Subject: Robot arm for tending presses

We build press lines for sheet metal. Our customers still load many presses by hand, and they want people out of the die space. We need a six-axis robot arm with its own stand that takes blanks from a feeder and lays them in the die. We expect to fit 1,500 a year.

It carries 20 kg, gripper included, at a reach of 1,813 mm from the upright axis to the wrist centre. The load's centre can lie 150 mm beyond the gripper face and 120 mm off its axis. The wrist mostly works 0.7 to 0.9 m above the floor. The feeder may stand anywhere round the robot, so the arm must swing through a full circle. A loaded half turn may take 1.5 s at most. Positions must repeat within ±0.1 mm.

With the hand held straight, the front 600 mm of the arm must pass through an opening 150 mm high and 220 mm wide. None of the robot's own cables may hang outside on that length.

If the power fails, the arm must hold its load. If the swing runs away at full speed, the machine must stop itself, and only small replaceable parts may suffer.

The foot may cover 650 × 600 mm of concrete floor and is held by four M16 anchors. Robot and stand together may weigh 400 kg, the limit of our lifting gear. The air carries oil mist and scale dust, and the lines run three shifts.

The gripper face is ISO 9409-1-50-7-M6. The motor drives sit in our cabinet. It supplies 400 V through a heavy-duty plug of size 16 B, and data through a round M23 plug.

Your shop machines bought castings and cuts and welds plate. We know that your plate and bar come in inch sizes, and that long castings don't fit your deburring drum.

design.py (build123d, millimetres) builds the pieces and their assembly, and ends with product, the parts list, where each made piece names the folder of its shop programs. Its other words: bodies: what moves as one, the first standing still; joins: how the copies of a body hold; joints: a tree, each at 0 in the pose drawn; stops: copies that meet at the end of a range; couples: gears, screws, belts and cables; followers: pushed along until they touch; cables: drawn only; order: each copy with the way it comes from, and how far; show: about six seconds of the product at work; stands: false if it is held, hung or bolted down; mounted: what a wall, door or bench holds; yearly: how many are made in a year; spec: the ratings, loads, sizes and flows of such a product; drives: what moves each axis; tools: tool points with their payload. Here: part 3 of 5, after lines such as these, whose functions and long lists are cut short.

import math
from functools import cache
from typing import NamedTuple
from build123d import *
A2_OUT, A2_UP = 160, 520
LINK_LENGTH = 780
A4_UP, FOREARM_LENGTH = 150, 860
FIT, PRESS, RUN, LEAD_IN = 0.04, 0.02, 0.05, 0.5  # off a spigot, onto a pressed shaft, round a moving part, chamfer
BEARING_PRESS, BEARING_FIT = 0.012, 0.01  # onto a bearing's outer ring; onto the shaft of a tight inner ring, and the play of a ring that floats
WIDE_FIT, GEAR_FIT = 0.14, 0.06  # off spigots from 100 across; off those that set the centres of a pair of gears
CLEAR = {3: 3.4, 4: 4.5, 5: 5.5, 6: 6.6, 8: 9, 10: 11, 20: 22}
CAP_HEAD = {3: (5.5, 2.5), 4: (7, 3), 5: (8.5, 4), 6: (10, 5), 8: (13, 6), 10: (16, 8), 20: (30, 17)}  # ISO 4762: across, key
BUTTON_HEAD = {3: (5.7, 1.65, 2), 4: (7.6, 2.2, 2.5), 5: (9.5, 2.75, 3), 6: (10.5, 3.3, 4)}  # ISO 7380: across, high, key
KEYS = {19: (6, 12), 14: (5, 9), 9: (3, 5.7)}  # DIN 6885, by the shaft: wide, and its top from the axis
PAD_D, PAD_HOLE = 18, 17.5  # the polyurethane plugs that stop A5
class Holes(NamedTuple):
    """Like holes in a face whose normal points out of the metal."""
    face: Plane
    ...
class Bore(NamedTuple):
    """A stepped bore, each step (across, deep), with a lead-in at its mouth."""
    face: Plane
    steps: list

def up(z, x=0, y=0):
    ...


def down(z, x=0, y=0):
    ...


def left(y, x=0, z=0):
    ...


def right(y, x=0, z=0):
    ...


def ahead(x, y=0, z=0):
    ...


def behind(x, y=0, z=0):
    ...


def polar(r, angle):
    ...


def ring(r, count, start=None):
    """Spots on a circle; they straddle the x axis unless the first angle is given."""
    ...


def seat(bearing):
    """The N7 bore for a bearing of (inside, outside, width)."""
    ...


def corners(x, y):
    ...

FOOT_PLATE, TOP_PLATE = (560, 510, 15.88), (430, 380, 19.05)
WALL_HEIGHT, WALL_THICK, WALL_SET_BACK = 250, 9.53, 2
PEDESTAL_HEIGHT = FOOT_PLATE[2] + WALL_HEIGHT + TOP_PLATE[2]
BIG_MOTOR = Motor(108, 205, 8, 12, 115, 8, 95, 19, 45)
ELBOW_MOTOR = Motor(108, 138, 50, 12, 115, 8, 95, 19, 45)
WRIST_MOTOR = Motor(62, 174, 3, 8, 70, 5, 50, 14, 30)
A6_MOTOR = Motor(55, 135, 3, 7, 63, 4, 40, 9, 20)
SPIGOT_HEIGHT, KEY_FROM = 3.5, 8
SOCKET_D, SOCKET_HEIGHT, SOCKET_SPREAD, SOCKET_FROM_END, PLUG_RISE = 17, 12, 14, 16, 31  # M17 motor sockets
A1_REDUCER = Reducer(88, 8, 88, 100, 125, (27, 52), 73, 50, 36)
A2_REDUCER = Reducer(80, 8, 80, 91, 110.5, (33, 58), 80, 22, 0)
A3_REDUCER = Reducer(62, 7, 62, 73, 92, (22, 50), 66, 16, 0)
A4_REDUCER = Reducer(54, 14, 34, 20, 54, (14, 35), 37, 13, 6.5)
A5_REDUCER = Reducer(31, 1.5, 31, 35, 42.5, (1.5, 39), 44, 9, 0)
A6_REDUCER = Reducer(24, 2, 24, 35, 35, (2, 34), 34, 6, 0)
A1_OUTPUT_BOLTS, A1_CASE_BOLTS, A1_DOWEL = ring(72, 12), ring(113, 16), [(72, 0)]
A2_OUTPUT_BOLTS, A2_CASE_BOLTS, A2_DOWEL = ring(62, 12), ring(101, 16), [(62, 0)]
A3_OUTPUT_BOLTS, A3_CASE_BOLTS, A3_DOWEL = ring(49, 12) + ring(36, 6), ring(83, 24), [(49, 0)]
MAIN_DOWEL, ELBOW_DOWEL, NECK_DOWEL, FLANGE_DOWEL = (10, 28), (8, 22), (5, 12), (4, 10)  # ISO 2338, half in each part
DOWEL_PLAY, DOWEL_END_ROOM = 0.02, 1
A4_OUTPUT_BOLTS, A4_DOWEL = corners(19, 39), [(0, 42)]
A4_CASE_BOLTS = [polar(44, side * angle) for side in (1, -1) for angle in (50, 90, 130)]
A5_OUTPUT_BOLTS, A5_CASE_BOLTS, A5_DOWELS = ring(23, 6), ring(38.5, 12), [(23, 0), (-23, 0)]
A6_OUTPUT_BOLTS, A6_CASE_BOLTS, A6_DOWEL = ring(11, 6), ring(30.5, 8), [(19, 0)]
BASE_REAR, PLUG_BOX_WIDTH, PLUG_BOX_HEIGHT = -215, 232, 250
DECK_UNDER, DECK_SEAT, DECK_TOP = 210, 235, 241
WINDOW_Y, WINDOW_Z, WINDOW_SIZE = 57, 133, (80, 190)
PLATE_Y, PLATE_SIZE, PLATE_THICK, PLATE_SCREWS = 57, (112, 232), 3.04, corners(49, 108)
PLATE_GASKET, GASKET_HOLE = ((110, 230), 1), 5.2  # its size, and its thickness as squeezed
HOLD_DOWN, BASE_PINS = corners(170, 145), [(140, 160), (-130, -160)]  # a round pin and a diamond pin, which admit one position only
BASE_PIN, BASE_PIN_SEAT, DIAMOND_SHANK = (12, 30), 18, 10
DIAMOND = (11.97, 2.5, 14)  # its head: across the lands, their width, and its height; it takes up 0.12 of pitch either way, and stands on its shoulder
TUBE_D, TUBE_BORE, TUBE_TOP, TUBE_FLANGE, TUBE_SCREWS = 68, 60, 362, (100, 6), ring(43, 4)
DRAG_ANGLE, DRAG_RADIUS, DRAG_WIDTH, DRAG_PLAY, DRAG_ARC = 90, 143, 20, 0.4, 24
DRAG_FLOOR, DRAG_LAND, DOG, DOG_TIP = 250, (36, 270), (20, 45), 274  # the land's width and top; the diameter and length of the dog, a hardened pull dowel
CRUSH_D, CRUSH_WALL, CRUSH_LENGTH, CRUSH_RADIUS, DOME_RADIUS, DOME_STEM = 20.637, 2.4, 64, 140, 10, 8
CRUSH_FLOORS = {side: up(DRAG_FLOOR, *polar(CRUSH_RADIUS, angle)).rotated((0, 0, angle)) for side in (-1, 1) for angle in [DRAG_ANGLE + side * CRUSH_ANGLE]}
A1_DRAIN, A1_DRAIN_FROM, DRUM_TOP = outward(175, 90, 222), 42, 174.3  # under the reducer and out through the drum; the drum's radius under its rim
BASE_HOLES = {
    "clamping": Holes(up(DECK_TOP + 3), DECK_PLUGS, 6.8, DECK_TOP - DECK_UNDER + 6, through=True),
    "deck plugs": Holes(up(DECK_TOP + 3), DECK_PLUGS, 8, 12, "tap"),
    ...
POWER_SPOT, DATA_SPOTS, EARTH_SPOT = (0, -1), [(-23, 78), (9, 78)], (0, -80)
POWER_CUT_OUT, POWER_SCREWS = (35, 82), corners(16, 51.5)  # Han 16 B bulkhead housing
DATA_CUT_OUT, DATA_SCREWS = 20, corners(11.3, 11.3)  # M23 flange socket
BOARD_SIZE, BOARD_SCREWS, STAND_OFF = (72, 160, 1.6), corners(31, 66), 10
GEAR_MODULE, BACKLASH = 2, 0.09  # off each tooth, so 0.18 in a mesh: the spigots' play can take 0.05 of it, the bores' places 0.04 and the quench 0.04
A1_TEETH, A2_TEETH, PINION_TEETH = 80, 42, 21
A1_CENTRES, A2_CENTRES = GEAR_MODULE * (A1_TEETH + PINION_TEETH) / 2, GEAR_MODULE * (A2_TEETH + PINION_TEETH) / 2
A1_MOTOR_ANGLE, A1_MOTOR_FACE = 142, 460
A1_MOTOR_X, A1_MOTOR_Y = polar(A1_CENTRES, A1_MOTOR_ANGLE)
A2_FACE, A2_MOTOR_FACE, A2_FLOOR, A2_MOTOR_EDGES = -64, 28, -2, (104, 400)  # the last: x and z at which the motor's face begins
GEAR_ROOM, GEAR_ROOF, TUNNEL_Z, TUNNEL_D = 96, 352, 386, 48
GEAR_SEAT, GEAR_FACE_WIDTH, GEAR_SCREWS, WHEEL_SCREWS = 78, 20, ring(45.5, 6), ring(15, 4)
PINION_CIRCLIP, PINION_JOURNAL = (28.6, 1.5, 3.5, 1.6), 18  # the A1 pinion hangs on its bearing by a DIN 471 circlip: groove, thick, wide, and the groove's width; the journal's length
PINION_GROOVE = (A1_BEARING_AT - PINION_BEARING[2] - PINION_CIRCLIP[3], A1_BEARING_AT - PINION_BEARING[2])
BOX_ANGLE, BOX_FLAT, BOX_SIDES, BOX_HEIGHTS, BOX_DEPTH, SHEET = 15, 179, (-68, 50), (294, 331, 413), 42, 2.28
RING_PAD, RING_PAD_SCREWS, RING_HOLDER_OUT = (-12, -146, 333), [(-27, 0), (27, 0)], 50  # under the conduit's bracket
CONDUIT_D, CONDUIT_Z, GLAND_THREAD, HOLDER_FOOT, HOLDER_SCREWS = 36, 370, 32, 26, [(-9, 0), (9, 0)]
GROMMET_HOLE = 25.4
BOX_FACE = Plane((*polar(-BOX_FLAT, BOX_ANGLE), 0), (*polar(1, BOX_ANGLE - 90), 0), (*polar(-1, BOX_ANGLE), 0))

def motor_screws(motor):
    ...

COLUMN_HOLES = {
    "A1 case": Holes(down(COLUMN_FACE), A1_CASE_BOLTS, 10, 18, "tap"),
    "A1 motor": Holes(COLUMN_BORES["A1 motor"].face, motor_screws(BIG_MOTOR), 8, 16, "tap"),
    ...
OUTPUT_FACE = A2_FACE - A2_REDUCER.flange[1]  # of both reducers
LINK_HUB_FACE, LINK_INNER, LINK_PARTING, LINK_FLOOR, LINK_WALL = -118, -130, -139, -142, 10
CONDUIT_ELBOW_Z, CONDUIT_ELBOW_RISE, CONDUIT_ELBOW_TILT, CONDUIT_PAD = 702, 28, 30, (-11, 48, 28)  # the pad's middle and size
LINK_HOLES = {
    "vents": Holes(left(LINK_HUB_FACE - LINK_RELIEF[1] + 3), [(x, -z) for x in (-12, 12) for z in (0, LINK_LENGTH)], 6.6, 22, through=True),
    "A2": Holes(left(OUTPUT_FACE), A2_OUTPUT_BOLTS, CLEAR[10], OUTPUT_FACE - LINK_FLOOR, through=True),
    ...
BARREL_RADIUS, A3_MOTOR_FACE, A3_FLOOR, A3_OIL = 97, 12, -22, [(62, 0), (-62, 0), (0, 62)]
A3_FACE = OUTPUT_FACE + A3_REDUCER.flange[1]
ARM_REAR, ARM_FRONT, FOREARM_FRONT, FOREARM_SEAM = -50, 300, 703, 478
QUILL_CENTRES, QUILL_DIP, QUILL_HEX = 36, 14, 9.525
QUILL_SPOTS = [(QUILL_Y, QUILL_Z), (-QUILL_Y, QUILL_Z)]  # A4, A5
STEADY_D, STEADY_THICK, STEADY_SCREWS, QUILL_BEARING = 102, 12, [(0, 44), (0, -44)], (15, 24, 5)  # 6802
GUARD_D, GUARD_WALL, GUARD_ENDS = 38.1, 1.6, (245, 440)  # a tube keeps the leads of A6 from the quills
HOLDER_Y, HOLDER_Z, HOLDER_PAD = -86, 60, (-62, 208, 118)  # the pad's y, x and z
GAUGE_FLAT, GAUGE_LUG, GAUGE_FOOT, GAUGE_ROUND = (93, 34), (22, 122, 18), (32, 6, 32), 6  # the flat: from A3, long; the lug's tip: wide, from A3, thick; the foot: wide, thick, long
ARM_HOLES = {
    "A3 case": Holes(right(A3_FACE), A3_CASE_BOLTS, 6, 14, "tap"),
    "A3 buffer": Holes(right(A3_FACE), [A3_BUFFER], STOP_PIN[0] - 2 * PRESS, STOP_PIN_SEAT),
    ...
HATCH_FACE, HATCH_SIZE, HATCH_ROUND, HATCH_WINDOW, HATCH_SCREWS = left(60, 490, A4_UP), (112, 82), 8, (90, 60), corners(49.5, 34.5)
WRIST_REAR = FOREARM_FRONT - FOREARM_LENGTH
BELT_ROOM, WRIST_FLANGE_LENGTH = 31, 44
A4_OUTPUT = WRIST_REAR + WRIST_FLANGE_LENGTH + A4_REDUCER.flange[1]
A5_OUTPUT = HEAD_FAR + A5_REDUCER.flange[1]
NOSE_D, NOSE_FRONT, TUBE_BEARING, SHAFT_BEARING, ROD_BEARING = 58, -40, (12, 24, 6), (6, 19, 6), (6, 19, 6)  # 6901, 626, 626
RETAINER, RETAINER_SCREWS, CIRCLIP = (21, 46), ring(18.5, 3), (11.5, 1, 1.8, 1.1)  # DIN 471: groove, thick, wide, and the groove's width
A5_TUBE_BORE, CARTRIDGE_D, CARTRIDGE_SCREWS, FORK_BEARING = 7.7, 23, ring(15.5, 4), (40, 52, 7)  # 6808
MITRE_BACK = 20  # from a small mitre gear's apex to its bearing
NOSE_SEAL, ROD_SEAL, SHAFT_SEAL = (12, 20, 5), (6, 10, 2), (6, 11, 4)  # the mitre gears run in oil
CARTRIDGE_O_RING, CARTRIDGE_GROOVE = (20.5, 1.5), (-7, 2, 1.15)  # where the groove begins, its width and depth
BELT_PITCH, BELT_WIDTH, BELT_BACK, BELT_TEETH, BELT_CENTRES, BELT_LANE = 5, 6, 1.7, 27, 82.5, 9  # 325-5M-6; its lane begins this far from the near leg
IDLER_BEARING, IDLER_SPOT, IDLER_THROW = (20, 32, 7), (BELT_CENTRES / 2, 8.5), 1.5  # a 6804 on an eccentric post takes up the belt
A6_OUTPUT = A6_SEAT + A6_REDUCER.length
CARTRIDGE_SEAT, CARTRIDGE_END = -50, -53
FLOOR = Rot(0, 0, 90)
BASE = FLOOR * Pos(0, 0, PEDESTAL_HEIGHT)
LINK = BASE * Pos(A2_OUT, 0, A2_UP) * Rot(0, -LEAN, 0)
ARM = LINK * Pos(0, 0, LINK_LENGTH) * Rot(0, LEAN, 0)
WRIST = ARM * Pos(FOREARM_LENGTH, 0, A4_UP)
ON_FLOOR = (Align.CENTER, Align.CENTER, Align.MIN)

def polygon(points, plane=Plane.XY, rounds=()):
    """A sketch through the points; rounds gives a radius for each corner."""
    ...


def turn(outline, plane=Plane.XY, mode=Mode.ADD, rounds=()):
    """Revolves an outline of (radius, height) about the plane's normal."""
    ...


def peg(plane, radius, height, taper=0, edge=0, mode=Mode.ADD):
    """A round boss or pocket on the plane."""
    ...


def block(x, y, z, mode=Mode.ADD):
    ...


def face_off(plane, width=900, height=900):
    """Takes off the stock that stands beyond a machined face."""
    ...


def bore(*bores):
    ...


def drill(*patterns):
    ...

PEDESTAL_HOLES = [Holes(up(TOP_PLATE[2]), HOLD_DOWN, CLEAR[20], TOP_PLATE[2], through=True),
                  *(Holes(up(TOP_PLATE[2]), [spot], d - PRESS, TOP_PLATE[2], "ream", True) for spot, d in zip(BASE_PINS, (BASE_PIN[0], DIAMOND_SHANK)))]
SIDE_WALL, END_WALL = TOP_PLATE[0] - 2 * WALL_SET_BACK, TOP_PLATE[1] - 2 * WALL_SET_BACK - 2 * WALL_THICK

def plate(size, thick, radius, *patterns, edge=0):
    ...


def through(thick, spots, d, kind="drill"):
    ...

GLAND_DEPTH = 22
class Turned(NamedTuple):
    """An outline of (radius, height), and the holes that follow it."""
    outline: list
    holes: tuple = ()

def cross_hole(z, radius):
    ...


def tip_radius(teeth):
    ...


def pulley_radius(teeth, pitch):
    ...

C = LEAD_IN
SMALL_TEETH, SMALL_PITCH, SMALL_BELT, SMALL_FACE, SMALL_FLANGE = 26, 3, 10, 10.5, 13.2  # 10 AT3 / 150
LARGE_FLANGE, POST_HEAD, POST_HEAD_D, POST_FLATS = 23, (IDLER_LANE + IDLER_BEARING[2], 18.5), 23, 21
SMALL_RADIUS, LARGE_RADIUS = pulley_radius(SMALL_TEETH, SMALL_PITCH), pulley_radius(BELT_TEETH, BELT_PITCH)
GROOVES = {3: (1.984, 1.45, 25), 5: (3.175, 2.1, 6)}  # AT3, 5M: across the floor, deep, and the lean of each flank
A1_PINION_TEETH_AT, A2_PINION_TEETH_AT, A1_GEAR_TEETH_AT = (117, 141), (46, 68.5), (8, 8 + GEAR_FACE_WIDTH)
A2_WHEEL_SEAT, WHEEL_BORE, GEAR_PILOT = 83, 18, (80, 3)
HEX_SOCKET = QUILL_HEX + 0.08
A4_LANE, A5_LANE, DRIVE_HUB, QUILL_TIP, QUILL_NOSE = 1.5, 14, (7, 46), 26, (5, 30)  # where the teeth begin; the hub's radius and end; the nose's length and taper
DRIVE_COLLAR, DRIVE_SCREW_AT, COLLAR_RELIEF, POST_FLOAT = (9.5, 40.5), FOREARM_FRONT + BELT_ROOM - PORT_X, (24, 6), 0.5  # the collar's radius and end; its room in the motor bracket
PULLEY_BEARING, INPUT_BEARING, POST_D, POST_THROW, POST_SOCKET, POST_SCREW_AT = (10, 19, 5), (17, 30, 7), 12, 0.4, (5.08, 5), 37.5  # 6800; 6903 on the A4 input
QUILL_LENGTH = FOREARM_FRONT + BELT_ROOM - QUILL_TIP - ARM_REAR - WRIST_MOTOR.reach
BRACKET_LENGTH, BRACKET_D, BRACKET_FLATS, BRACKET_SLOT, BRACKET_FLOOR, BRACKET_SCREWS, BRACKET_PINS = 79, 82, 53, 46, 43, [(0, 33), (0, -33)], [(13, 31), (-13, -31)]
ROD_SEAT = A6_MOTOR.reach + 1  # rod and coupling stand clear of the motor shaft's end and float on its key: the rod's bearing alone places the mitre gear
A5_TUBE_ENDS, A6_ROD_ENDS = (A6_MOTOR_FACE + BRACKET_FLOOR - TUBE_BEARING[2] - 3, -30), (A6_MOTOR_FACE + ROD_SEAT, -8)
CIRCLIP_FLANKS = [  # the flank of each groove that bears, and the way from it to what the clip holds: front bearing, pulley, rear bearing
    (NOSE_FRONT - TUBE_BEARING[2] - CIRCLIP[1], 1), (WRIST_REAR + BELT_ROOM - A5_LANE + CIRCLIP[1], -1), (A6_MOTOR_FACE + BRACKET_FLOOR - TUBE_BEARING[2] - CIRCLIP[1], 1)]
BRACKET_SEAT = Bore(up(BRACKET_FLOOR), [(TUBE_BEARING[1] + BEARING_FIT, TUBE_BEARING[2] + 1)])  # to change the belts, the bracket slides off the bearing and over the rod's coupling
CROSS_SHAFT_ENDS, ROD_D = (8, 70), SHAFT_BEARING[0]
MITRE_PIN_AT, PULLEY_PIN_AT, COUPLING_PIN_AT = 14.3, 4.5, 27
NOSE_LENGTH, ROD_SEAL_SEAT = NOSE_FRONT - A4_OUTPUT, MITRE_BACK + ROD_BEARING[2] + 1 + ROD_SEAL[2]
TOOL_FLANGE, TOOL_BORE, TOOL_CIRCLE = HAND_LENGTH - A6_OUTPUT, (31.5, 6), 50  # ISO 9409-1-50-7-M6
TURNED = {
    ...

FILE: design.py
    "Tool flange": Turned([(A6_REDUCER.head, -1.5, 0.3), (31.49, -1.5, C), (31.49, TOOL_FLANGE, 1), (TOOL_BORE[0] / 2, TOOL_FLANGE, C), (TOOL_BORE[0] / 2, TOOL_FLANGE - TOOL_BORE[1]), (3, TOOL_FLANGE - TOOL_BORE[1]), (3, 0), (A6_REDUCER.head, 0)],
                          (Holes(up(TOOL_FLANGE), ring(TOOL_CIRCLE / 2, 8, 0)[1:], 6, 10, "tap"), Holes(up(TOOL_FLANGE), [(TOOL_CIRCLE / 2, 0)], 6, 7, "ream"),
                           Holes(up(TOOL_FLANGE - TOOL_BORE[1]), A6_OUTPUT_BOLTS, CLEAR[5], TOOL_FLANGE - TOOL_BORE[1], through=True, sink=(9, 5.3)),
                           Holes(down(0), A6_DOWEL, FLANGE_DOWEL[0] - PRESS, FLANGE_DOWEL[1] / 2, "ream"))),
}
STEADY_SEATS = [Bore(down(0, y, z), [(seat(QUILL_BEARING), 8), (21, STEADY_THICK + 1)]) for y, z in QUILL_SPOTS]


def blank(name):
    turn(TURNED[name].outline)
    drill(*TURNED[name].holes)


@cache
def make_turned(name):
    """The pieces that are only turned and drilled."""
    with BuildPart() as part:
        blank(name)
    return part.part


def key_end(motor):
    return 0.8 * motor.reach


def keyway(motor):
    """Wide, its floor from the axis, and its end from the motor's face."""
    width, top = KEYS[motor.shaft]
    return width, top + 0.3, key_end(motor) + 2


def cut_keyway(motor):
    width, top, end = keyway(motor)
    block((0, top), (-width / 2, width / 2), (0, end), Mode.SUBTRACT)


def cut_circlip_groove(clip, low, high):
    turn([(clip[0] / 2, low), (clip[0], low), (clip[0], high), (clip[0] / 2, high)], mode=Mode.SUBTRACT)


@cache
def make_rod_coupling():
    with BuildPart() as coupling:
        blank("Rod coupling")
        cut_keyway(A6_MOTOR)
    return coupling.part


@cache
def make_cartridge(name):
    (low, width, depth), r = CARTRIDGE_GROOVE, CARTRIDGE_D / 2
    with BuildPart() as holder:
        blank(name)
        turn([(r - depth, low), (r, low), (r, low + width), (r - depth, low + width)], mode=Mode.SUBTRACT)
    return holder.part


@cache
def make_post(name, lane):
    top = lane + 2 * PULLEY_BEARING[2]
    with BuildPart() as part:
        blank(name)
        journal, foot = (PULLEY_BEARING[0] - BEARING_FIT) / 2, lane - POST_FLOAT
        turn([(journal, foot), (POST_D, foot), (POST_D, top), (journal - 0.3, top), (journal, top - 0.3)], up(0, 0, POST_THROW), Mode.SUBTRACT)
        hex_socket(up(top, 0, POST_THROW), *POST_SOCKET)
    return part.part


def half_tooth(teeth, module, radius, backlash):
    """Half the angle that an involute tooth of 20 degrees takes up at this radius."""
    pitch, involute = module * teeth / 2, lambda angle: math.tan(angle) - angle
    base = pitch * math.cos(math.radians(20))
    return math.degrees((math.pi * module / 2 - backlash) / (2 * pitch) + involute(math.radians(20)) - involute(math.acos(min(base / radius, 1))))


def cut_teeth(teeth, low, high):
    """Takes the gaps out of a gear blank. A tooth stands on the x axis."""
    pitch, half_step = GEAR_MODULE * teeth / 2, 180 / teeth
    root, tip = pitch - 1.25 * GEAR_MODULE, tip_radius(teeth) + 0.2
    start = max(root + 0.3, pitch * math.cos(math.radians(20)))
    radii = (root, start, (start + tip) / 2 - 0.4, tip)
    flank = [polar(r, half_step - half_tooth(teeth, GEAR_MODULE, r, BACKLASH)) for r in radii]
    with BuildSketch() as gap:
        with BuildLine():
            for side in (1, -1):
                Line(*((x, side * y) for x, y in flank[:2]))
                ThreePointArc(*((x, side * y) for x, y in flank[1:]))
            Line(flank[0], (flank[0][0], -flank[0][1]))
            Line(flank[3], (flank[3][0], -flank[3][1]))
        make_face()
    with BuildSketch(up(low)) as gaps:
        with PolarLocations(0, teeth, half_step):
            add(gap.sketch)
    extrude(gaps.sketch, high - low, mode=Mode.SUBTRACT)


@cache
def make_gear(name, teeth, teeth_at):
    with BuildPart() as gear:
        blank(name)
        cut_teeth(teeth, *teeth_at)
        if teeth == PINION_TEETH:
            cut_keyway(BIG_MOTOR)
    return gear.part


@cache
def make_a1_pinion():
    with BuildPart() as pinion:
        add(make_gear("A1 pinion", PINION_TEETH, A1_PINION_TEETH_AT))
        cut_circlip_groove(PINION_CIRCLIP, *PINION_GROOVE)
    return pinion.part


def cut_hexagon(low, high):
    with BuildSketch(up(low)) as socket:
        RegularPolygon(HEX_SOCKET / 2, 6, major_radius=False, rotation=30)
    extrude(socket.sketch, high - low, mode=Mode.SUBTRACT)


PULLEY_GROOVES = {  # teeth, pitch, where the teeth begin and end
    "A4 drive pulley": (SMALL_TEETH, SMALL_PITCH, A4_LANE, A4_LANE + SMALL_FACE),
    "A5 drive pulley": (SMALL_TEETH, SMALL_PITCH, A5_LANE, A5_LANE + SMALL_FACE),
    "A4 pulley": (SMALL_TEETH, SMALL_PITCH, 1, 1 + SMALL_FACE),
    "A5 pulley": (SMALL_TEETH, SMALL_PITCH, 1, 1 + SMALL_FACE),
    "A6 pulley": (BELT_TEETH, BELT_PITCH, 9, 17),
    "A6 lower pulley": (BELT_TEETH, BELT_PITCH, 9, 17),
}
HEXAGONS = {"A4 drive pulley": (A4_LANE + SMALL_FACE, DRIVE_HUB[1]), "A5 drive pulley": (A5_LANE + SMALL_FACE, DRIVE_HUB[1]), "Quill coupling": (WRIST_MOTOR.reach, 52), "Steady sleeve": (-3, 8)}


@cache
def make_pulley(name):
    teeth, pitch, low, high = PULLEY_GROOVES[name]
    width, depth, lean = GROOVES[pitch]
    x, y = polar(width / 2, 90 + lean)
    u, v = polar(depth - 0.3, lean)
    with BuildSketch() as groove:
        with BuildLine():
            ThreePointArc((x, y), (-width / 2, 0), (x, -y))
            Polyline((x, y), (x + u, y + v), (x + u, -y - v), (x, -y))
        make_face()
    with BuildPart() as pulley:
        blank(name)
        with BuildSketch(up(low)):
            with PolarLocations(pulley_radius(teeth, pitch) - depth + width / 2, teeth):
                add(groove.sketch)
        extrude(amount=high - low, mode=Mode.SUBTRACT)
        if name in HEXAGONS:
            cut_hexagon(*HEXAGONS[name])
    return pulley.part

@cache
def make_hex_sleeve(name):
    with BuildPart() as sleeve:
        blank(name)
        cut_hexagon(*HEXAGONS[name])
        if name == "Quill coupling":
            cut_keyway(WRIST_MOTOR)
    return sleeve.part


@cache
def make_steady_plate():
    with BuildPart() as part:
        blank("Steady plate")
        bore(*STEADY_SEATS)
    return part.part


def make_guard_tube():
    return make_ring(GUARD_D - 2 * GUARD_WALL, GUARD_D, GUARD_ENDS[1] - GUARD_ENDS[0])


@cache
def make_motor_bracket():
    with BuildPart() as bracket:
        blank("Motor bracket")
        for side in (ahead(BRACKET_FLATS / 2), behind(-BRACKET_FLATS / 2)):
            face_off(side)
        block((-50, 50), (-BRACKET_SLOT / 2, BRACKET_SLOT / 2), (BRACKET_FLOOR, BRACKET_LENGTH), Mode.SUBTRACT)
        bore(BRACKET_SEAT)
        drill(Holes(up(BRACKET_FLOOR), QUILL_SPOTS, *COLLAR_RELIEF))
    return bracket.part


@cache
def make_idler_post():
    with BuildPart() as post:
        blank("Idler post")
        for side in (left(POST_FLATS / 2), right(-POST_FLATS / 2)):
            face_off(side)
    return post.part


@cache
def make_quill():
    """Its six-sided nose turns the steady's sleeve and the pulley into line as it enters."""
    with BuildPart() as quill:
        with BuildSketch():
            RegularPolygon(QUILL_HEX / 2, 6, major_radius=False)
        extrude(amount=QUILL_LENGTH - QUILL_NOSE[0])
        extrude(quill.faces().sort_by(Axis.Z)[-1], QUILL_NOSE[0], taper=QUILL_NOSE[1])
    return quill.part


SHAFTS = {  # across, bore, length, and the heights of the cross pins
    "A5 tube": (TUBE_BEARING[0] + BEARING_FIT, A5_TUBE_BORE, A5_TUBE_ENDS[1] - A5_TUBE_ENDS[0], []),
    "A6 rod": (ROD_D, 0, A6_ROD_ENDS[1] - A6_ROD_ENDS[0], [COUPLING_PIN_AT - ROD_SEAT, -MITRE_PIN_AT - A6_ROD_ENDS[0]]),
    "Cross shaft": (ROD_D, 0, CROSS_SHAFT_ENDS[1] - CROSS_SHAFT_ENDS[0], [z - CROSS_SHAFT_ENDS[0] for z in (MITRE_PIN_AT, PULLEY_PIN_AT - CARTRIDGE_END)]),
}

SHAFT_GROOVES = {"A5 tube": [sorted((x - A5_TUBE_ENDS[0], x - A5_TUBE_ENDS[0] + side * CIRCLIP[3])) for x, side in CIRCLIP_FLANKS]}


@cache
def make_shaft(name):
    d, hole, length, heights = SHAFTS[name]
    with BuildPart() as shaft:
        turn([(hole / 2, 0), (d / 2, 0, 0.3), (d / 2, length, 0.3), (hole / 2, length)])
        for low, high in SHAFT_GROOVES.get(name, ()):
            cut_circlip_groove(CIRCLIP, low, high)
        drill(*(cross_hole(z, d / 2) for z in heights))
    return shaft.part


# ---------------------------------------------------------------- bought parts, to their catalogue sizes
def hex_socket(plane, key, depth):
    with BuildSketch(plane) as socket:
        RegularPolygon(key / 2, 6, major_radius=False)
    extrude(socket.sketch, -depth, mode=Mode.SUBTRACT)


@cache
def make_screw(standard, d, length):
    shank = [(0, -length), (d / 2, -length, min(0.12 * d, 0.6)), (d / 2, 0)]
    with BuildPart() as screw:
        if standard == "ISO4762":
            across, key = CAP_HEAD[d]
            turn([*shank, (across / 2, 0), (across / 2, d, 0.1 * d), (0, d)])
            hex_socket(up(d), key, 0.55 * d)
        elif standard == "ISO7380":
            across, high, key = BUTTON_HEAD[d]
            turn([*shank, (across / 2, 0), (across / 2, 0.15 * high), (0.38 * across, 0.65 * high), (0.22 * across, high), (0, high)])
            hex_socket(up(high), key, 0.6 * high)
        else:
            turn([*shank, (0, 0)])
            hex_socket(up(0), d / 2, 0.4 * length)
    return screw.part


@cache
def make_pin(d, length):
    with BuildPart() as pin:
        turn([(0, 0), (d / 2, 0, min(0.1 * d, 0.6)), (d / 2, length, min(0.1 * d, 0.6)), (0, length)])
    return pin.part


@cache
def make_pull_dowel(d, length, thread):
    """ISO 8735"""
    with BuildPart() as pin:
        add(make_pin(d, length))
        drill(Holes(up(length), [(0, 0)], thread, 1.5 * thread))
    return pin.part


@cache
def make_diamond_pin():
    """Its two lands lie on the y axis."""
    (head, land, height), d = DIAMOND, BASE_PIN[0]
    length = BASE_PIN_SEAT + height
    with BuildPart() as pin:
        turn([(0, 0), (DIAMOND_SHANK / 2, 0, 0.6), (DIAMOND_SHANK / 2, BASE_PIN_SEAT), (head / 2, BASE_PIN_SEAT), (head / 2, length, 1), (0, length)])
        for side in (1, -1):
            relief = [(side * x, y) for x, y in ((land / 2, head / 2), (0.35 * d, 0), (land / 2, -head / 2), (d, -d), (d, d))]
            extrude(polygon(relief, up(BASE_PIN_SEAT)), length, (0, 0, 1), mode=Mode.SUBTRACT)
    return pin.part


@cache
def make_circlip(size):
    """DIN 471, as it lies in its groove; the lugs for the pliers are left off"""
    groove, thick, wide, _ = size
    with BuildPart() as clip:
        add(make_ring(groove, groove + 2 * wide, thick))
        block((0, groove), (-1, 1), (0, thick), Mode.SUBTRACT)
    return clip.part


@cache
def make_ring(inside, outside, width):
    """A washer, a stand-off or one ring of a bearing."""
    with BuildPart() as part:
        turn([(inside / 2, 0), (outside / 2, 0), (outside / 2, width), (inside / 2, width)])
    return part.part


def make_inner_ring(size):
    return make_ring(size[0], size[0] + 0.32 * (size[1] - size[0]), size[2])


def make_outer_ring(size):
    return make_ring(size[0] + 0.32 * (size[1] - size[0]) + 0.1, size[1], size[2])


@cache
def make_locating_ring(size, outer):
    """One ring of a deep-groove bearing whose balls hold a shaft, or a floating ring, endwise. The balls are drawn as a ridge on the inner ring"""
    middle, ball = (size[0] + size[1]) / 4, 0.14 * (size[1] - size[0])
    with BuildPart() as part:
        add(make_outer_ring(size) if outer else make_inner_ring(size))
        with Locations((0, 0, size[2] / 2)):
            Torus(middle, ball + RUN * outer, mode=Mode.SUBTRACT if outer else Mode.ADD)
    return part.part


@cache
def make_o_ring(inside, cord=2):
    with BuildPart() as seal:
        Torus((inside + cord) / 2, cord / 2)
    return seal.part


@cache
def make_lip_seal(size):
    """Its open side and its lip, at the top, face the oil."""
    r, outer, width = size[0] / 2, size[1] / 2, size[2]
    t = min(1.2, (outer - r) / 4)
    with BuildPart() as seal:
        turn([(r + 0.6 * t, 0), (outer, 0), (outer, width), (outer - t, width), (outer - t, 1.25 * t), (r + 1.5 * t, 1.25 * t), (r + t, width - 0.8 * t), (r - 0.15 * t, width - 1.25 * t)])
    return seal.part


@cache
def make_oil_plug(head=3):
    with BuildPart() as plug:
        turn([(0, -8), (4, -8, 0.6), (4, 0), (6.5, 0), (6.5, head, 0.5), (0, head)])
        hex_socket(up(head), 4, 4)
    return plug.part


@cache
def make_pad(length):
    with BuildPart() as pad:
        turn([(0, 0), (PAD_D / 2, 0, 0.5), (PAD_D / 2, length), (0, length)])
    return pad.part


@cache
def make_domed_buffer():
    """Its hollow stem is pushed into the mouth of a tube."""
    stem = CRUSH_D / 2 - CRUSH_WALL + 0.15
    with BuildPart() as buffer:
        Sphere(DOME_RADIUS, arc_size1=0, align=ON_FLOOR)
        turn([(stem - 2.5, -DOME_STEM), (stem, -DOME_STEM, 1), (stem, 0), (stem - 2.5, 0)])
    return buffer.part


@cache
def make_short_belt():
    """A belt is drawn as its back, which lies on the tips of the pulleys"""
    with BuildPart() as belt:
        with BuildSketch():
            with Locations((QUILL_CENTRES / 2, 0)):
                SlotCenterToCenter(QUILL_CENTRES, 2 * (SMALL_RADIUS + 0.8))
                SlotCenterToCenter(QUILL_CENTRES, 2 * SMALL_RADIUS + 0.02, mode=Mode.SUBTRACT)
        extrude(amount=SMALL_BELT)
    return belt.part


def belt_loop(out):
    """Round both pulleys, this far from their tips, and in past the idler."""
    (x, y), r, r_idler = IDLER_SPOT, LARGE_RADIUS + out, IDLER_BEARING[1] / 2 + BELT_BACK + 0.01 - out
    angle = math.degrees(math.atan2(y, x) + math.acos((r + r_idler) / math.hypot(x, y)))
    half = [(0, -r), (-r, 0), polar(r, angle), (x - polar(r_idler, angle)[0], y - polar(r_idler, angle)[1])]
    other = [(BELT_CENTRES - u, v) for u, v in half]
    with BuildSketch() as loop:
        with BuildLine():
            for side in (half, other):
                ThreePointArc(*side[:3])
                Line(*side[2:])
            ThreePointArc(half[3], (x, y - r_idler), other[3])
            Line(half[0], other[0])
        make_face()
    return loop.sketch


@cache
def make_swivel_belt():
    with BuildPart() as belt:
        extrude(belt_loop(BELT_BACK), BELT_WIDTH, (0, 0, 1))
        extrude(belt_loop(0.01), BELT_WIDTH, (0, 0, 1), mode=Mode.SUBTRACT)
    return belt.part


def motor_rooms(motor):
    """Where the magnets, the brake and the resolver lie behind the flange, and the radius of the tail shaft."""
    end = motor.length + motor.cap
    return (-0.55 * end, -motor.flange - 4), (-0.8 * end, -0.6 * end), (-end + 5, -end + 17), motor.shaft / 2 - 1


def motor_sockets(motor):
    """Power and resolver: on the side, or on the end where the motor lies inside the forearm."""
    if motor is A6_MOTOR:
        return [down(-motor.length - motor.cap, 0, side * 12) for side in (1, -1)]
    return [Plane((side * SOCKET_SPREAD, -motor.side / 2, SOCKET_FROM_END - motor.length), (0, 0, 1), (0, -1, 0)) for side in (1, -1)]


MOTOR_SEAL = 78
MOTOR_LIP_SEAL = (BIG_MOTOR.shaft, 32, 7)  # DIN 3760, in the nose of each large motor: it keeps the gear oil from winding and brake
MOTOR_LIP_SEAT = up(SPIGOT_HEIGHT - MOTOR_LIP_SEAL[2])


@cache
def make_stator(motor):
    magnets, brake, resolver, tail = motor_rooms(motor)
    half, groove = motor.side / 2, motor.circle / 2 / math.sqrt(2) - CAP_HEAD[motor.screw][0] / 2 - 0.8
    with BuildPart() as stator:
        with BuildSketch():
            RectangleRounded(motor.side, motor.side, 0.07 * motor.side)
        extrude(amount=-motor.length)
        with BuildSketch(up(-motor.flange)):
            with Locations(*corners(groove + 15, groove + 15)):
                RectangleRounded(30, 30, motor.screw * 0.7)
        extrude(amount=-motor.length, mode=Mode.SUBTRACT)
        turn([(0, 0), ((motor.spigot - FIT) / 2, 0), ((motor.spigot - FIT) / 2, SPIGOT_HEIGHT, LEAD_IN), (0, SPIGOT_HEIGHT)])
        peg(down(-motor.length), 0.43 * motor.side, motor.cap, edge=min(motor.cap / 2, 6))
        drill(Holes(up(0), motor_screws(motor), CLEAR[motor.screw], motor.flange, through=True))
        peg(up(-motor.flange - 4), motor.shaft / 2 + RUN, motor.flange + 10, mode=Mode.SUBTRACT)
        peg(up(resolver[0]), tail + RUN, magnets[0] - resolver[0], mode=Mode.SUBTRACT)
        for (low, high), radius in ((magnets, 0.5 * half + 0.5), (brake, 0.7 * half), (resolver, 0.5 * half)):
            peg(up(low), radius, high - low, mode=Mode.SUBTRACT)
        for socket in motor_sockets(motor):
            peg(socket.offset(-1), SOCKET_D / 2, SOCKET_HEIGHT + 1)
        if motor.shaft == BIG_MOTOR.shaft:
            turn([(MOTOR_SEAL / 2 - 0.3, 2.4), (MOTOR_SEAL / 2 + 2.3, 2.4), (MOTOR_SEAL / 2 + 2.3, 5), (MOTOR_SEAL / 2 - 0.3, 5)], mode=Mode.SUBTRACT)
            peg(MOTOR_LIP_SEAT, MOTOR_LIP_SEAL[1] / 2, MOTOR_LIP_SEAL[2], mode=Mode.SUBTRACT)
    return stator.part


@cache
def make_rotor(motor):
    (low, high), _, resolver, tail = motor_rooms(motor)
    r = (motor.shaft - 0.02) / 2
    with BuildPart() as rotor:
        turn([(0, resolver[0] + 1), (tail, resolver[0] + 1), (tail, low + RUN), (motor.side / 4, low + RUN), (motor.side / 4, high - RUN), (r, high - RUN), (r, motor.reach, LEAD_IN), (0, motor.reach)])
        width, top = KEYS[motor.shaft]
        block((0, top), (0.02 - width / 2, width / 2 - 0.02), (KEY_FROM, key_end(motor)))
        if motor.shaft == BIG_MOTOR.shaft:
            drill(Holes(up(motor.reach), [(0, 0)], 6, 17, "tap"))
    return rotor.part


@cache
def make_motor_inset(motor, which):
    """The brake (1) or the resolver (2) inside a motor."""
    (low, high), tail = motor_rooms(motor)[which], motor_rooms(motor)[3]
    with BuildPart() as inset:
        outer = (0.7, 0.5)[which - 1] * motor.side / 2
        turn([(tail + 0.3, low), (outer, low), (outer, high), (tail + 0.3, high)])
    return inset.part


@cache
def make_motor_plug(angled):
    with BuildPart() as plug:
        turn([(SOCKET_D / 2, 3), (10.5, 3, 0.5), (10.5, 17, 0.5), (9, 17), (9, 40, 3), (0, 40), (0, SOCKET_HEIGHT), (SOCKET_D / 2, SOCKET_HEIGHT)])
        if angled:
            turn([(0, 0), (8, 0), (8, 24), (9, 24), (9, 36, 1.5), (0, 36)], ahead(0, 0, PLUG_RISE))
    return plug.part


def reducer_levels(unit):
    """Where the main bearing begins and ends, the middle, and the inside of the back wall."""
    span = unit.length - unit.nose
    return unit.nose + 0.25 * span, unit.nose + 0.5 * span, unit.length / 2, unit.length - 5


def case_holes(unit, spots, d, floor=None):
    """Through holes for the case's screws, sunk to the floor if there is one."""
    low, high = unit.flange
    return Holes(down(low), spots, CLEAR[d], high - low, through=True, sink=(CAP_HEAD[d][0] + 0.5, floor - low) if floor else (0, 0))


def dowel_hole(spots, dowel):
    """The H7 hole in an output face, for the half of a dowel that stands out of a link."""
    return Holes(down(0), spots, dowel[0] + DOWEL_PLAY, dowel[1] / 2 + DOWEL_END_ROOM)


SUNK_A5, SUNK_A6 = 26, 20
CASE_HOLES = {
    A1_REDUCER: [case_holes(A1_REDUCER, A1_CASE_BOLTS, 10)],
    A2_REDUCER: [case_holes(A2_REDUCER, A2_CASE_BOLTS, 10)],
    A3_REDUCER: [case_holes(A3_REDUCER, A3_CASE_BOLTS, 6)],
    A4_REDUCER: [Holes(up(A4_REDUCER.flange[1]), A4_CASE_BOLTS, 5, 10, "tap")],
    A5_REDUCER: [case_holes(A5_REDUCER, A5_CASE_BOLTS, 3, SUNK_A5)],
    A6_REDUCER: [case_holes(A6_REDUCER, A6_CASE_BOLTS, 3, SUNK_A6)],
}
OUTPUT_HOLES = {
    A1_REDUCER: [Holes(down(0), A1_OUTPUT_BOLTS, 10, 22, "tap"), dowel_hole(A1_DOWEL, MAIN_DOWEL), Holes(down(0), [(0, -A1_DRAIN_FROM)], 8, A1_REDUCER.length / 2)],
    A2_REDUCER: [Holes(down(0), A2_OUTPUT_BOLTS, 10, 22, "tap"), dowel_hole(A2_DOWEL, MAIN_DOWEL)],
    A3_REDUCER: [Holes(down(0), A3_OUTPUT_BOLTS, 8, 17, "tap"), dowel_hole(A3_DOWEL, ELBOW_DOWEL)],
    A4_REDUCER: [Holes(down(0), A4_OUTPUT_BOLTS, 6, 11, "tap"), dowel_hole([(x, -y) for x, y in A4_DOWEL], NECK_DOWEL), Holes(down(0), [(0, 0)], NOSE_D, 3.5)],
    A5_REDUCER: [Holes(down(0), A5_OUTPUT_BOLTS, 5, 10, "tap"), Holes(down(0), A5_DOWELS, 6, 8)],
    A6_REDUCER: [Holes(down(0), A6_OUTPUT_BOLTS, 5, 10, "tap"), dowel_hole(A6_DOWEL, FLANGE_DOWEL)],
}
OILED = (A1_REDUCER, A2_REDUCER, A3_REDUCER)
CASE_SEALS = {unit: (2 * unit.body - 3, cord, unit.length - back) for unit, cord, back in ((A1_REDUCER, 2, 8), (A2_REDUCER, 2, 8), (A3_REDUCER, 2, 8), (A5_REDUCER, 1.5, 2.7))}  # inside, cord, height
A6_CASE_SEAL = (44, 1.5, A6_REDUCER.length - 0.4)  # in the back face


def spigot_play(unit):
    return (WIDE_FIT if unit in OILED else FIT) / 2


@cache
def make_reducer_case(unit):
    a, b, _, back = reducer_levels(unit)
    inner, front, (low, high) = unit.core + RUN, unit.nose, unit.flange
    spigot = unit.body - (GEAR_FIT / 2 if unit in (A1_REDUCER, A2_REDUCER) else spigot_play(unit))
    rim = unit.rim - FIT / 2 * (unit.rim == unit.body)
    nose = [(unit.body, front, 1), (unit.body, low)] if low > front else []
    tail = [(rim, high), (spigot, high), (spigot, unit.length, LEAD_IN)] if high < unit.length else [(rim, high, LEAD_IN)]
    with BuildPart() as case:
        turn([(inner, front), *nose, (rim, low, 0.3), *tail, (unit.sleeve + RUN, unit.length), (unit.sleeve + RUN, back), (inner, back), (inner, b), (inner + 2, b), (inner + 2, a), (inner, a)])
        if unit in CASE_SEALS:
            _, cord, z = CASE_SEALS[unit]
            turn([(unit.body - 0.8 * cord + u, z + v) for u, v in ((0, -0.7 * cord), (3, -0.7 * cord), (3, 0.7 * cord), (0, 0.7 * cord))], mode=Mode.SUBTRACT)
        if unit is A6_REDUCER:
            inside, cord, z = A6_CASE_SEAL
            turn([((inside + cord) / 2 + u, z + v) for u, v in corners(0.7 * cord, cord / 2)], mode=Mode.SUBTRACT)
        drill(*CASE_HOLES[unit])
    return case.part


@cache
def make_reducer_output(unit):
    a, b, middle, back = reducer_levels(unit)
    head, core, pocket = unit.head - spigot_play(unit), unit.core - spigot_play(unit), unit.sleeve + 2 + RUN
    hole = unit.sleeve if unit is A4_REDUCER else unit.hollow  # A4's output leaves the end of the hollow input open, for the anvil under its pulley
    step = [(head, unit.nose - 0.3), (core, unit.nose - 0.3)] if unit.head > unit.core else []
    with BuildPart() as output:
        turn([(hole, 0), (head, 0, LEAD_IN), *step, (core, a + RUN), (core + 2, a + RUN), (core + 2, b - RUN), (core, b - RUN), (core, back - 0.3), (pocket, back - 0.3), (pocket, middle - RUN), (hole, middle - RUN)])
        drill(*OUTPUT_HOLES[unit])
    return output.part


INPUT_HOLES = {
    A1_REDUCER: [Holes(up(GEAR_SEAT), GEAR_SCREWS, 5, 9, "tap")],
    A2_REDUCER: [Holes(up(A2_WHEEL_SEAT), WHEEL_SCREWS, 5, 12, "tap")],
    A5_REDUCER: [Holes(up(A5_OUTPUT - 23), [(0, 0)], 4, 9, "tap")],
}
A4_FLOOR = A4_OUTPUT - WRIST_REAR - BELT_ROOM  # of the belt room, from the output face
A4_PULLEY_AT = A4_FLOOR + A4_LANE - 1
INPUT_ENDS = {  # the outline of each input shaft, from the back of the case on
    A1_REDUCER: [(50, 73.5), (56, 73.5), (56, GEAR_SEAT), ((GEAR_PILOT[0] - FIT) / 2, GEAR_SEAT), ((GEAR_PILOT[0] - FIT) / 2, GEAR_SEAT + GEAR_PILOT[1], LEAD_IN), (A1_REDUCER.hollow, GEAR_SEAT + GEAR_PILOT[1])],
    A2_REDUCER: [(22, A2_WHEEL_SEAT), ((WHEEL_BORE - FIT) / 2, A2_WHEEL_SEAT), ((WHEEL_BORE - FIT) / 2, A2_WHEEL_SEAT + 10, LEAD_IN), (0, A2_WHEEL_SEAT + 10)],
    A3_REDUCER: [(16, A3_MOTOR_FACE - OUTPUT_FACE - 6, 1), (BIG_MOTOR.shaft / 2, A3_MOTOR_FACE - OUTPUT_FACE - 6, LEAD_IN), (BIG_MOTOR.shaft / 2, A3_MOTOR_FACE - OUTPUT_FACE - 47), (0, A3_MOTOR_FACE - OUTPUT_FACE - 47)],
    A4_REDUCER: [(13, 38), (10, 38), (10, A4_FLOOR - INPUT_BEARING[2]), (8.505, A4_FLOOR - INPUT_BEARING[2]), (8.505, A4_PULLEY_AT), (8.01, A4_PULLEY_AT),
                 (8.01, A4_PULLEY_AT + SMALL_FACE + 1, 0.3), (A4_REDUCER.hollow, A4_PULLEY_AT + SMALL_FACE + 1)],
    A5_REDUCER: [(9, A5_OUTPUT - 29), (5.99, A5_OUTPUT - 29), (5.99, A5_OUTPUT - 23, 0.3), (0, A5_OUTPUT - 23)],
    A6_REDUCER: [(6, A6_OUTPUT - BELT_CENTRES - MITRE_BACK), (ROD_D / 2 - 0.005, A6_OUTPUT - BELT_CENTRES - MITRE_BACK), (ROD_D / 2 - 0.005, A6_OUTPUT - BELT_CENTRES - 8, 0.3), (0, A6_OUTPUT - BELT_CENTRES - 8)],
}


@cache
def make_reducer_input(unit):
    _, _, middle, back = reducer_levels(unit)
    with BuildPart() as shaft:
        turn([(unit.hollow, middle), (unit.sleeve + 2, middle), (unit.sleeve + 2, back - RUN), (unit.sleeve, back - RUN), *INPUT_ENDS[unit]])
        drill(*INPUT_HOLES.get(unit, ()))
        if unit is A3_REDUCER:
            width, top, end = keyway(ELBOW_MOTOR)
            block((0, top), (-width / 2, width / 2), (A3_MOTOR_FACE - OUTPUT_FACE - end - 4, 200), Mode.SUBTRACT)
        if unit is A5_REDUCER:
            block((4.98, 7), (-6, 6), (A5_OUTPUT - 29, 60), Mode.SUBTRACT)
        if unit is A6_REDUCER:
            drill(cross_hole(A6_OUTPUT - BELT_CENTRES - MITRE_PIN_AT, ROD_D / 2))
    return shaft.part


def mitre_teeth(module, teeth, face, front, back):
    """A mitre gear's rim, with the apex at the origin and a tooth on the x axis. The spiral teeth of A5 are drawn straight"""
    r, root2 = module * teeth / 2, math.sqrt(2)
    on_cone = lambda h: (r + h * module / root2, r - h * module / root2)
    inward, flank = 1 - face / (r * root2), []
    for h in (-1.25, -0.6, 0, 0.55, 1.1):
        (radius, z), virtual = on_cone(h), r * root2 + h * module
        flank.append((radius / z, half_tooth(teeth * root2, module, virtual, 0.1 * module) * virtual / radius))
    star = [(slope, 360 / teeth * k + side * half) for k in range(teeth) for side in (-1, 1) for slope, half in flank[::-side]]
    with BuildPart() as rim:
        loft([polygon([polar(slope * z, angle) for slope, angle in star], up(z)) for z in (0.5 * r, back + 1)], ruled=True)
        tip = on_cone(1)
        turn([(0, front), (2 * r * inward - front, front), (tip[0] * inward, tip[1] * inward), tip, (2 * r - back, back), (0, back)], mode=Mode.INTERSECT)
    return rim.part


SMALL_MITRE, LARGE_MITRE = (1, 20, 4, 8, 11.5), (1.5, 32, 7, 20, 26.5)  # module, teeth, face, front, back


@cache
def make_small_mitre():
    with BuildPart() as gear:
        add(mitre_teeth(*SMALL_MITRE))
        turn([(0, 11), (7, 11), (7, 17), (3.6, 17), (3.6, MITRE_BACK), (0, MITRE_BACK)])
        drill(Holes(up(MITRE_BACK), [(0, 0)], ROD_D + 0.02, 14, through=True), cross_hole(MITRE_PIN_AT, 7))
    return gear.part


@cache
def make_mitre_pinion():
    with BuildPart() as gear:
        add(mitre_teeth(*LARGE_MITRE))
        turn([(0, 26), (14, 26), (14, 36.5, C), (7.3, 36.5), (7.3, -NOSE_FRONT), (0, -NOSE_FRONT)])
        front, floor = LARGE_MITRE[3], MITRE_BACK + ROD_BEARING[2]
        bore(Bore(down(front), [(seat(ROD_BEARING), floor - front), (16, floor + 0.5 - front), (ROD_SEAL[1], ROD_SEAL_SEAT - front), (8.4, 15)]),
             Bore(up(-NOSE_FRONT), [(TUBE_BEARING[0] - PRESS, A5_TUBE_ENDS[1] - NOSE_FRONT + 0.4)]))
    return gear.part


@cache
def make_mitre_wheel():
    with BuildPart() as gear:
        add(mitre_teeth(*LARGE_MITRE))
        peg(up(26), 11, 3)
        peg(up(23), 6, 7, mode=Mode.SUBTRACT)
        block((5, 7), (-5, 5), (22, 29))
        drill(Holes(up(23), [(0, 0)], CLEAR[4], 4, through=True))
    return gear.part


POWER_HOUSING, HOOD_OUTLET, HOOD_SLANT = (43, 93, 27), (0, -4, 50), 25


@cache
def make_power_socket():
    with BuildPart() as socket:
        add(plate((POWER_HOUSING[0], 113), 5, 4, through(5, POWER_SCREWS, CLEAR[4])))
        with BuildSketch():
            RectangleRounded(*POWER_HOUSING[:2], 4)
        extrude(amount=POWER_HOUSING[2])
        block((-16.5, 16.5), (-39, 39), (-18, 0))
        for side in (1, -1):  # the locking lever
            peg((ahead if side > 0 else behind)(side * 21, 0, 17), 9, 4, edge=1.5)
    return socket.part


def hood_outlet():
    return Plane(HOOD_OUTLET, (1, 0, 0), (0, *polar(1, 180 - HOOD_SLANT)))


@cache
def make_power_plug():
    half = POWER_HOUSING[1] / 2
    with BuildPart() as hood:
        extrude(polygon([(-half, POWER_HOUSING[2]), (half, POWER_HOUSING[2]), (half, 72), (0, 76), (-half, 44)], ahead(-POWER_HOUSING[0] / 2), (0, 0, 24, 10, 8)), POWER_HOUSING[0])
        fillet([edge for end in (0, -1) for edge in hood.edges().group_by(Axis.X)[end] if edge.center().Z > POWER_HOUSING[2] + 1], 5)
        turn([(0, 10), (17, 10), (17, 44), (19, 44), (19, 62, 2), (15, 62), (13, 70), (0, 70)], hood_outlet())
    return hood.part


@cache
def make_data_socket():
    with BuildPart() as socket:
        add(plate((29, 29), 3, 3, through(3, DATA_SCREWS, CLEAR[3])))
        turn([(0, -14), (9.7, -14), (9.7, 3), (10.5, 3), (10.5, 7), (11.5, 7), (11.5, 18), (9, 18), (9, 10), (0, 10)])
    return socket.part


@cache
def make_data_plug():
    with BuildPart() as plug:
        turn([(11.5, 8), (13.5, 8, 0.5), (13.5, 26, 0.5), (12, 26), (12, 46), (13, 46), (13, 58, 2), (0, 58), (0, 18), (11.5, 18)])
    return plug.part


@cache
def make_dust_cap():
    with BuildPart() as cap:
        turn([(11.5, 8), (13.5, 8, 0.5), (13.5, 22, 1.5), (0, 22), (0, 18), (11.5, 18)])
    return cap.part


GLAND_LENGTH, GLAND_BORE = 26, 27


@cache
def make_gland():
    with BuildPart() as gland:
        turn([(GLAND_BORE / 2, -9), (GLAND_THREAD / 2, -9, 0.5), (GLAND_THREAD / 2, 0), (19, 0), (19, 8), (21.5, 12), (21.5, GLAND_LENGTH, 1), (GLAND_BORE / 2, GLAND_LENGTH)])
    return gland.part


@cache
def make_nut(d, flats, height):
    with BuildPart() as nut:
        with BuildSketch():
            RegularPolygon(flats / 2, 6, major_radius=False, rotation=30)
            Circle(d / 2, mode=Mode.SUBTRACT)
        extrude(amount=height)
    return nut.part


@cache
def make_lock_nut():
    """ISO 10511 M4"""
    with BuildPart() as nut:
        add(make_nut(4, 7, 3.2))
        turn([(2, 3.2), (3.3, 3.2), (3.3, 5, 0.5), (2, 5)])
    return nut.part


@cache
def make_earth_lug():
    with BuildPart() as lug:
        turn([(3.2, 0), (5.5, 0), (5.5, 0.8), (3.2, 0.8)])
        block((4, 12), (-2, 2), (0, 0.8))
        peg(ahead(9, 0, 2.2), 2.2, 9)
    return lug.part


# Each motor has a power lead (0) and a resolver lead (1) of its own, from the base to its plugs: across, and its place in the bundle
OUTER_LEADS = [("A2", 1), ("A1", 1), ("A3", 1), ("A4", 0), ("A4", 1), ("earth", 0), ("A5", 0), ("A5", 1), ("A6", 0), ("A6", 1)]
BUNDLE = {name: (d, spot) for name, d, spot in zip([("A1", 0), ("A2", 0), ("A3", 0)], (8, 8, 7), ring(5.5, 3))}
BUNDLE |= {name: (3 if name[0] == "earth" else 6, spot) for name, spot in zip(OUTER_LEADS, ring(14, len(OUTER_LEADS)))}
BUNDLE_D, CLAMP_DROP, TUNNEL_SEAL_LENGTH = 34, 28, 16
ARM_LEADS, ARM_SEAL_LENGTH, SEAL_SQUEEZE = ((6, (0, 5)), (6, (0, -5))), 12, 1.2


@cache
def make_cable_seal(d, length, leads):
    """A split rubber plug that grips each lead and closes the hole round it."""
    with BuildPart() as seal:
        turn([(0, 0), (d / 2 + SEAL_SQUEEZE, 0), (d / 2 + SEAL_SQUEEZE, -length, 2 * SEAL_SQUEEZE), (0, -length)])
        drill(*(Holes(up(0), [spot], across, length, through=True) for across, spot in leads))
    return seal.part


@cache
def make_harness_clamp():
    """It stands on its stud, and the leads run along x."""
    r = BUNDLE_D / 2
    with BuildPart() as clamp:
        turn([(0, -9), (3, -9, 0.6), (3, 0), (7, 0), (7, CLAMP_DROP - r - 1), (0, CLAMP_DROP - r - 1)])
        turn([(r, -10), (r + 4, -10, 1), (r + 4, 10, 1), (r, 10)], ahead(0, 0, CLAMP_DROP))
    return clamp.part


@cache
def make_tube_liner():
    r = TUBE_BORE / 2
    with BuildPart() as liner:
        turn([(r - 2, -20), (r + 0.03, -20, 0.5), (r + 0.03, 0), (r - 2, 0)], rounds=(0, 0, 0, 0, 1.8))
    return liner.part


@cache
def make_grommet():
    r = GROMMET_HOLE / 2
    with BuildPart() as grommet:
        turn([(11, -SHEET - 2), (r + 0.8, -SHEET - 2, 0.6), (r + 0.8, -SHEET), (r, -SHEET), (r, 0), (16, 0), (16, 2.5, 1), (11, 2.5)])
    return grommet.part


HOLDER_THREADS = Holes(down(0), HOLDER_SCREWS, 5, 6.5, "tap", True)


@cache
def make_conduit_holder():
    """It stands on its foot, and the conduit runs along x."""
    r = CONDUIT_D / 2
    with BuildPart() as holder:
        block((-17, 17), (-14, 14), (0, 16))
        turn([(0, -18), (r + 5, -18, 1), (r + 5, -6), (r + 7, -6), (r + 7, 6), (r + 5, 6), (r + 5, 18, 1), (0, 18)], ahead(0, 0, HOLDER_FOOT))
        peg(ahead(-20, 0, HOLDER_FOOT), r + 0.3, 40, mode=Mode.SUBTRACT)
        drill(HOLDER_THREADS)
    return holder.part


def elbow_ports():
    return [Plane((0, 0, CONDUIT_ELBOW_RISE), z_dir=way) for way in ((0, -1, 0), (0, *polar(1, 90 - CONDUIT_ELBOW_TILT)))]


ELBOW_PORTS, EARTH_OUTLET = (28, 36), left(22, 0, CONDUIT_ELBOW_RISE - 9)


@cache
def make_conduit_elbow():
    with BuildPart() as elbow:
        with Locations((CONDUIT_PAD[0], 0)):
            add(plate((CONDUIT_PAD[1] - 2, CONDUIT_PAD[2] - 2), 5, 7))
        peg(up(2), 10, 10)
        with Locations((0, 0, CONDUIT_ELBOW_RISE)):
            Sphere(22)
        for port, length in zip(elbow_ports(), ELBOW_PORTS):
            peg(port, 21, length, edge=1.5)
        for port, length in zip(elbow_ports(), ELBOW_PORTS):
            peg(port, CONDUIT_D / 2 + 0.3, length, mode=Mode.SUBTRACT)
        with Locations((0, 0, CONDUIT_ELBOW_RISE)):
            Sphere(CONDUIT_D / 2 + 1, mode=Mode.SUBTRACT)
        drill(through(5, LINK_HOLES["conduit"].spots, CLEAR[5]), Holes(EARTH_OUTLET, [(0, 0)], 4, 8, through=True))
    return elbow.part


# ---------------------------------------------------------------- where the pieces lie
def at(frame, plane, spin=0):
    return frame * plane.location * Rot(0, 0, spin)

def on(frame, holes, rise=0):
    """A place on each hole, this far above its face."""
    return [at(frame, holes.face) * Pos(*spot, rise) for spot in holes.spots]


def sunk(frame, holes):
    return on(frame, holes, -holes.sink[1])


def pressed(frame, holes):
    return on(frame, holes, -holes.depth)


def radial(frame, z, radius):
    return at(frame, behind(-radius, 0, z))


TOP = FLOOR * Pos(0, 0, PEDESTAL_HEIGHT - TOP_PLATE[2])
SIDE_WALLS = [at(FLOOR * Rot(0, 0, turn_), right(WALL_THICK + WALL_SET_BACK - TOP_PLATE[1] / 2, 0, FOOT_PLATE[2])) for turn_ in (0, 180)]
FRONT_WALL, REAR_WALL = (at(FLOOR * Rot(0, 0, turn_), ahead(SIDE_WALL / 2 - WALL_THICK, 0, FOOT_PLATE[2])) for turn_ in (0, 180))
PLATE_GASKETS = [at(BASE, behind(BASE_REAR, side * PLATE_Y, WINDOW_Z), 180) for side in (-1, 1)]
PLUG_PLATE, BOARD_COVER = (place * Pos(0, 0, PLATE_GASKET[1]) for place in PLATE_GASKETS)
POWER = PLUG_PLATE * Pos(*POWER_SPOT, PLATE_THICK)
DATA = [PLUG_PLATE * Pos(*spot, PLATE_THICK) for spot in DATA_SPOTS]
EARTH = at(PLUG_PLATE, down(0, *EARTH_SPOT))
BOARD = at(BOARD_COVER, down(PLATE_THICK - STAND_OFF), 180)
STAND_OFFS = [at(BOARD_COVER, down(PLATE_THICK, *spot)) for spot in BOARD_SCREWS]
CABLE_TUBE = BASE * Pos(0, 0, DECK_UNDER)
HARNESS_CLAMP, BASE_EARTH = on(BASE, BASE_HOLES["under deck"])
LINK_EARTH = at(LINK, LINK_HOLES["earth"].face, -90)
EARTHS = [EARTH, BASE_EARTH * Rot(0, 0, 180), LINK_EARTH]
DRAG_STOP = at(BASE, up(DRAG_FLOOR), DRAG_ANGLE)
CRUSH_TUBES = [at(BASE * floor.location, Plane((0, side * CRUSH_LENGTH / 2, CRUSH_D / 2), (0, 0, 1), (0, -side, 0))) for side, floor in CRUSH_FLOORS.items()]
ROUND_PIN, DIAMOND_PIN = (on(TOP, holes, -BASE_PIN_SEAT)[0] for holes in PEDESTAL_HOLES[1:])
PIN_LINE = math.degrees(math.atan2(BASE_PINS[0][1] - BASE_PINS[1][1], BASE_PINS[0][0] - BASE_PINS[1][0]))  # the diamond's lands stand square to it
DOG_AT, = pressed(BASE, COLUMN_HOLES["dog"])
DRAIN = at(BASE, A1_DRAIN.offset(-1))

A1_UNIT = BASE * Pos(0, 0, DECK_SEAT)
A1_INPUT = A1_UNIT * Rot(0, 0, A1_MOTOR_ANGLE)
CENTRE_GEAR = A1_INPUT * Pos(0, 0, GEAR_SEAT)
A1_MOTOR = at(BASE, down(A1_MOTOR_FACE, A1_MOTOR_X, A1_MOTOR_Y))
A1_ROTOR = A1_MOTOR * Rot(0, 0, -A1_MOTOR_ANGLE)
A2_CASE, A2_OUTPUT = at(BASE, left(OUTPUT_FACE, A2_OUT, A2_UP)), at(LINK, left(OUTPUT_FACE))
A2_INPUT = A2_CASE * Rot(0, 0, 90)
A2_WHEEL = A2_INPUT * Pos(0, 0, A2_WHEEL_SEAT)
A2_MOTOR = at(BASE, right(A2_MOTOR_FACE, A2_OUT, A2_UP - A2_CENTRES))
A2_ROTOR = A2_MOTOR * Rot(0, 0, -90)
JUNCTION = at(BASE, BOX_FACE)
GLAND = at(JUNCTION, ahead(BOX_SIDES[1], CONDUIT_Z, -GLAND_DEPTH))
GROMMET = at(JUNCTION, behind(BOX_SIDES[0], CONDUIT_Z, -GLAND_DEPTH))
TUNNEL_SEAL = at(BASE, behind(-129, 0, TUNNEL_Z), 54)
RING_PLATE = at(BASE, COLUMN_HOLES["bracket"].face)
RING_HOLDER = RING_PLATE * Pos(0, -RING_HOLDER_OUT, PLATE_THICK)
CONDUIT_ELBOW = at(LINK, LINK_HOLES["conduit"].face)
LINK_RINGS = {"A2": at(LINK, right(LINK_FLOOR)), "A3": at(LINK, right(LINK_FLOOR, 0, LINK_LENGTH))}

A3_CASE, A3_OUTPUT = at(ARM, left(OUTPUT_FACE)), at(LINK, left(OUTPUT_FACE, 0, LINK_LENGTH))
A3_ROTOR = at(ARM, right(A3_MOTOR_FACE))
A3_MOTOR = A3_ROTOR * Rot(0, 0, 90)
ARM_SEAL = at(ARM, ARM_HOLES["A6 leads"].face.offset(-4))
GAUGE_BRACKET = ARM * Pos(0, A3_FACE, -GAUGE_FLAT[0] - GAUGE_FOOT[1])
HATCH = at(ARM, HATCH_FACE)
ARM_PLATE = at(ARM, right(*HOLDER_PAD))
ARM_HOLDER = at(ARM, down(HOLDER_Z + HOLDER_FOOT, HOLDER_PAD[1], HOLDER_Y), 90)
A4_MOTOR, A5_MOTOR = WRIST_MOTORS = [at(ARM, ahead(ARM_REAR, y, A4_UP + z)) for y, z in QUILL_SPOTS]
STEADY = at(ARM, ahead(ARM_FRONT - STEADY_THICK / 2, 0, A4_UP))
STEADY_BEARINGS = [STEADY * Pos(y, z, 3) for y, z in QUILL_SPOTS]
GUARD = at(ARM, ahead(GUARD_ENDS[0], 0, A4_UP))
WRIST_FLANGE = at(WRIST, ahead(WRIST_REAR))
INPUT_BEARING_AT, BELT_FLOOR, LANES = WRIST_FLANGE * Pos(0, 0, BELT_ROOM), at(WRIST_FLANGE, down(BELT_ROOM)), (A4_LANE, A5_LANE)
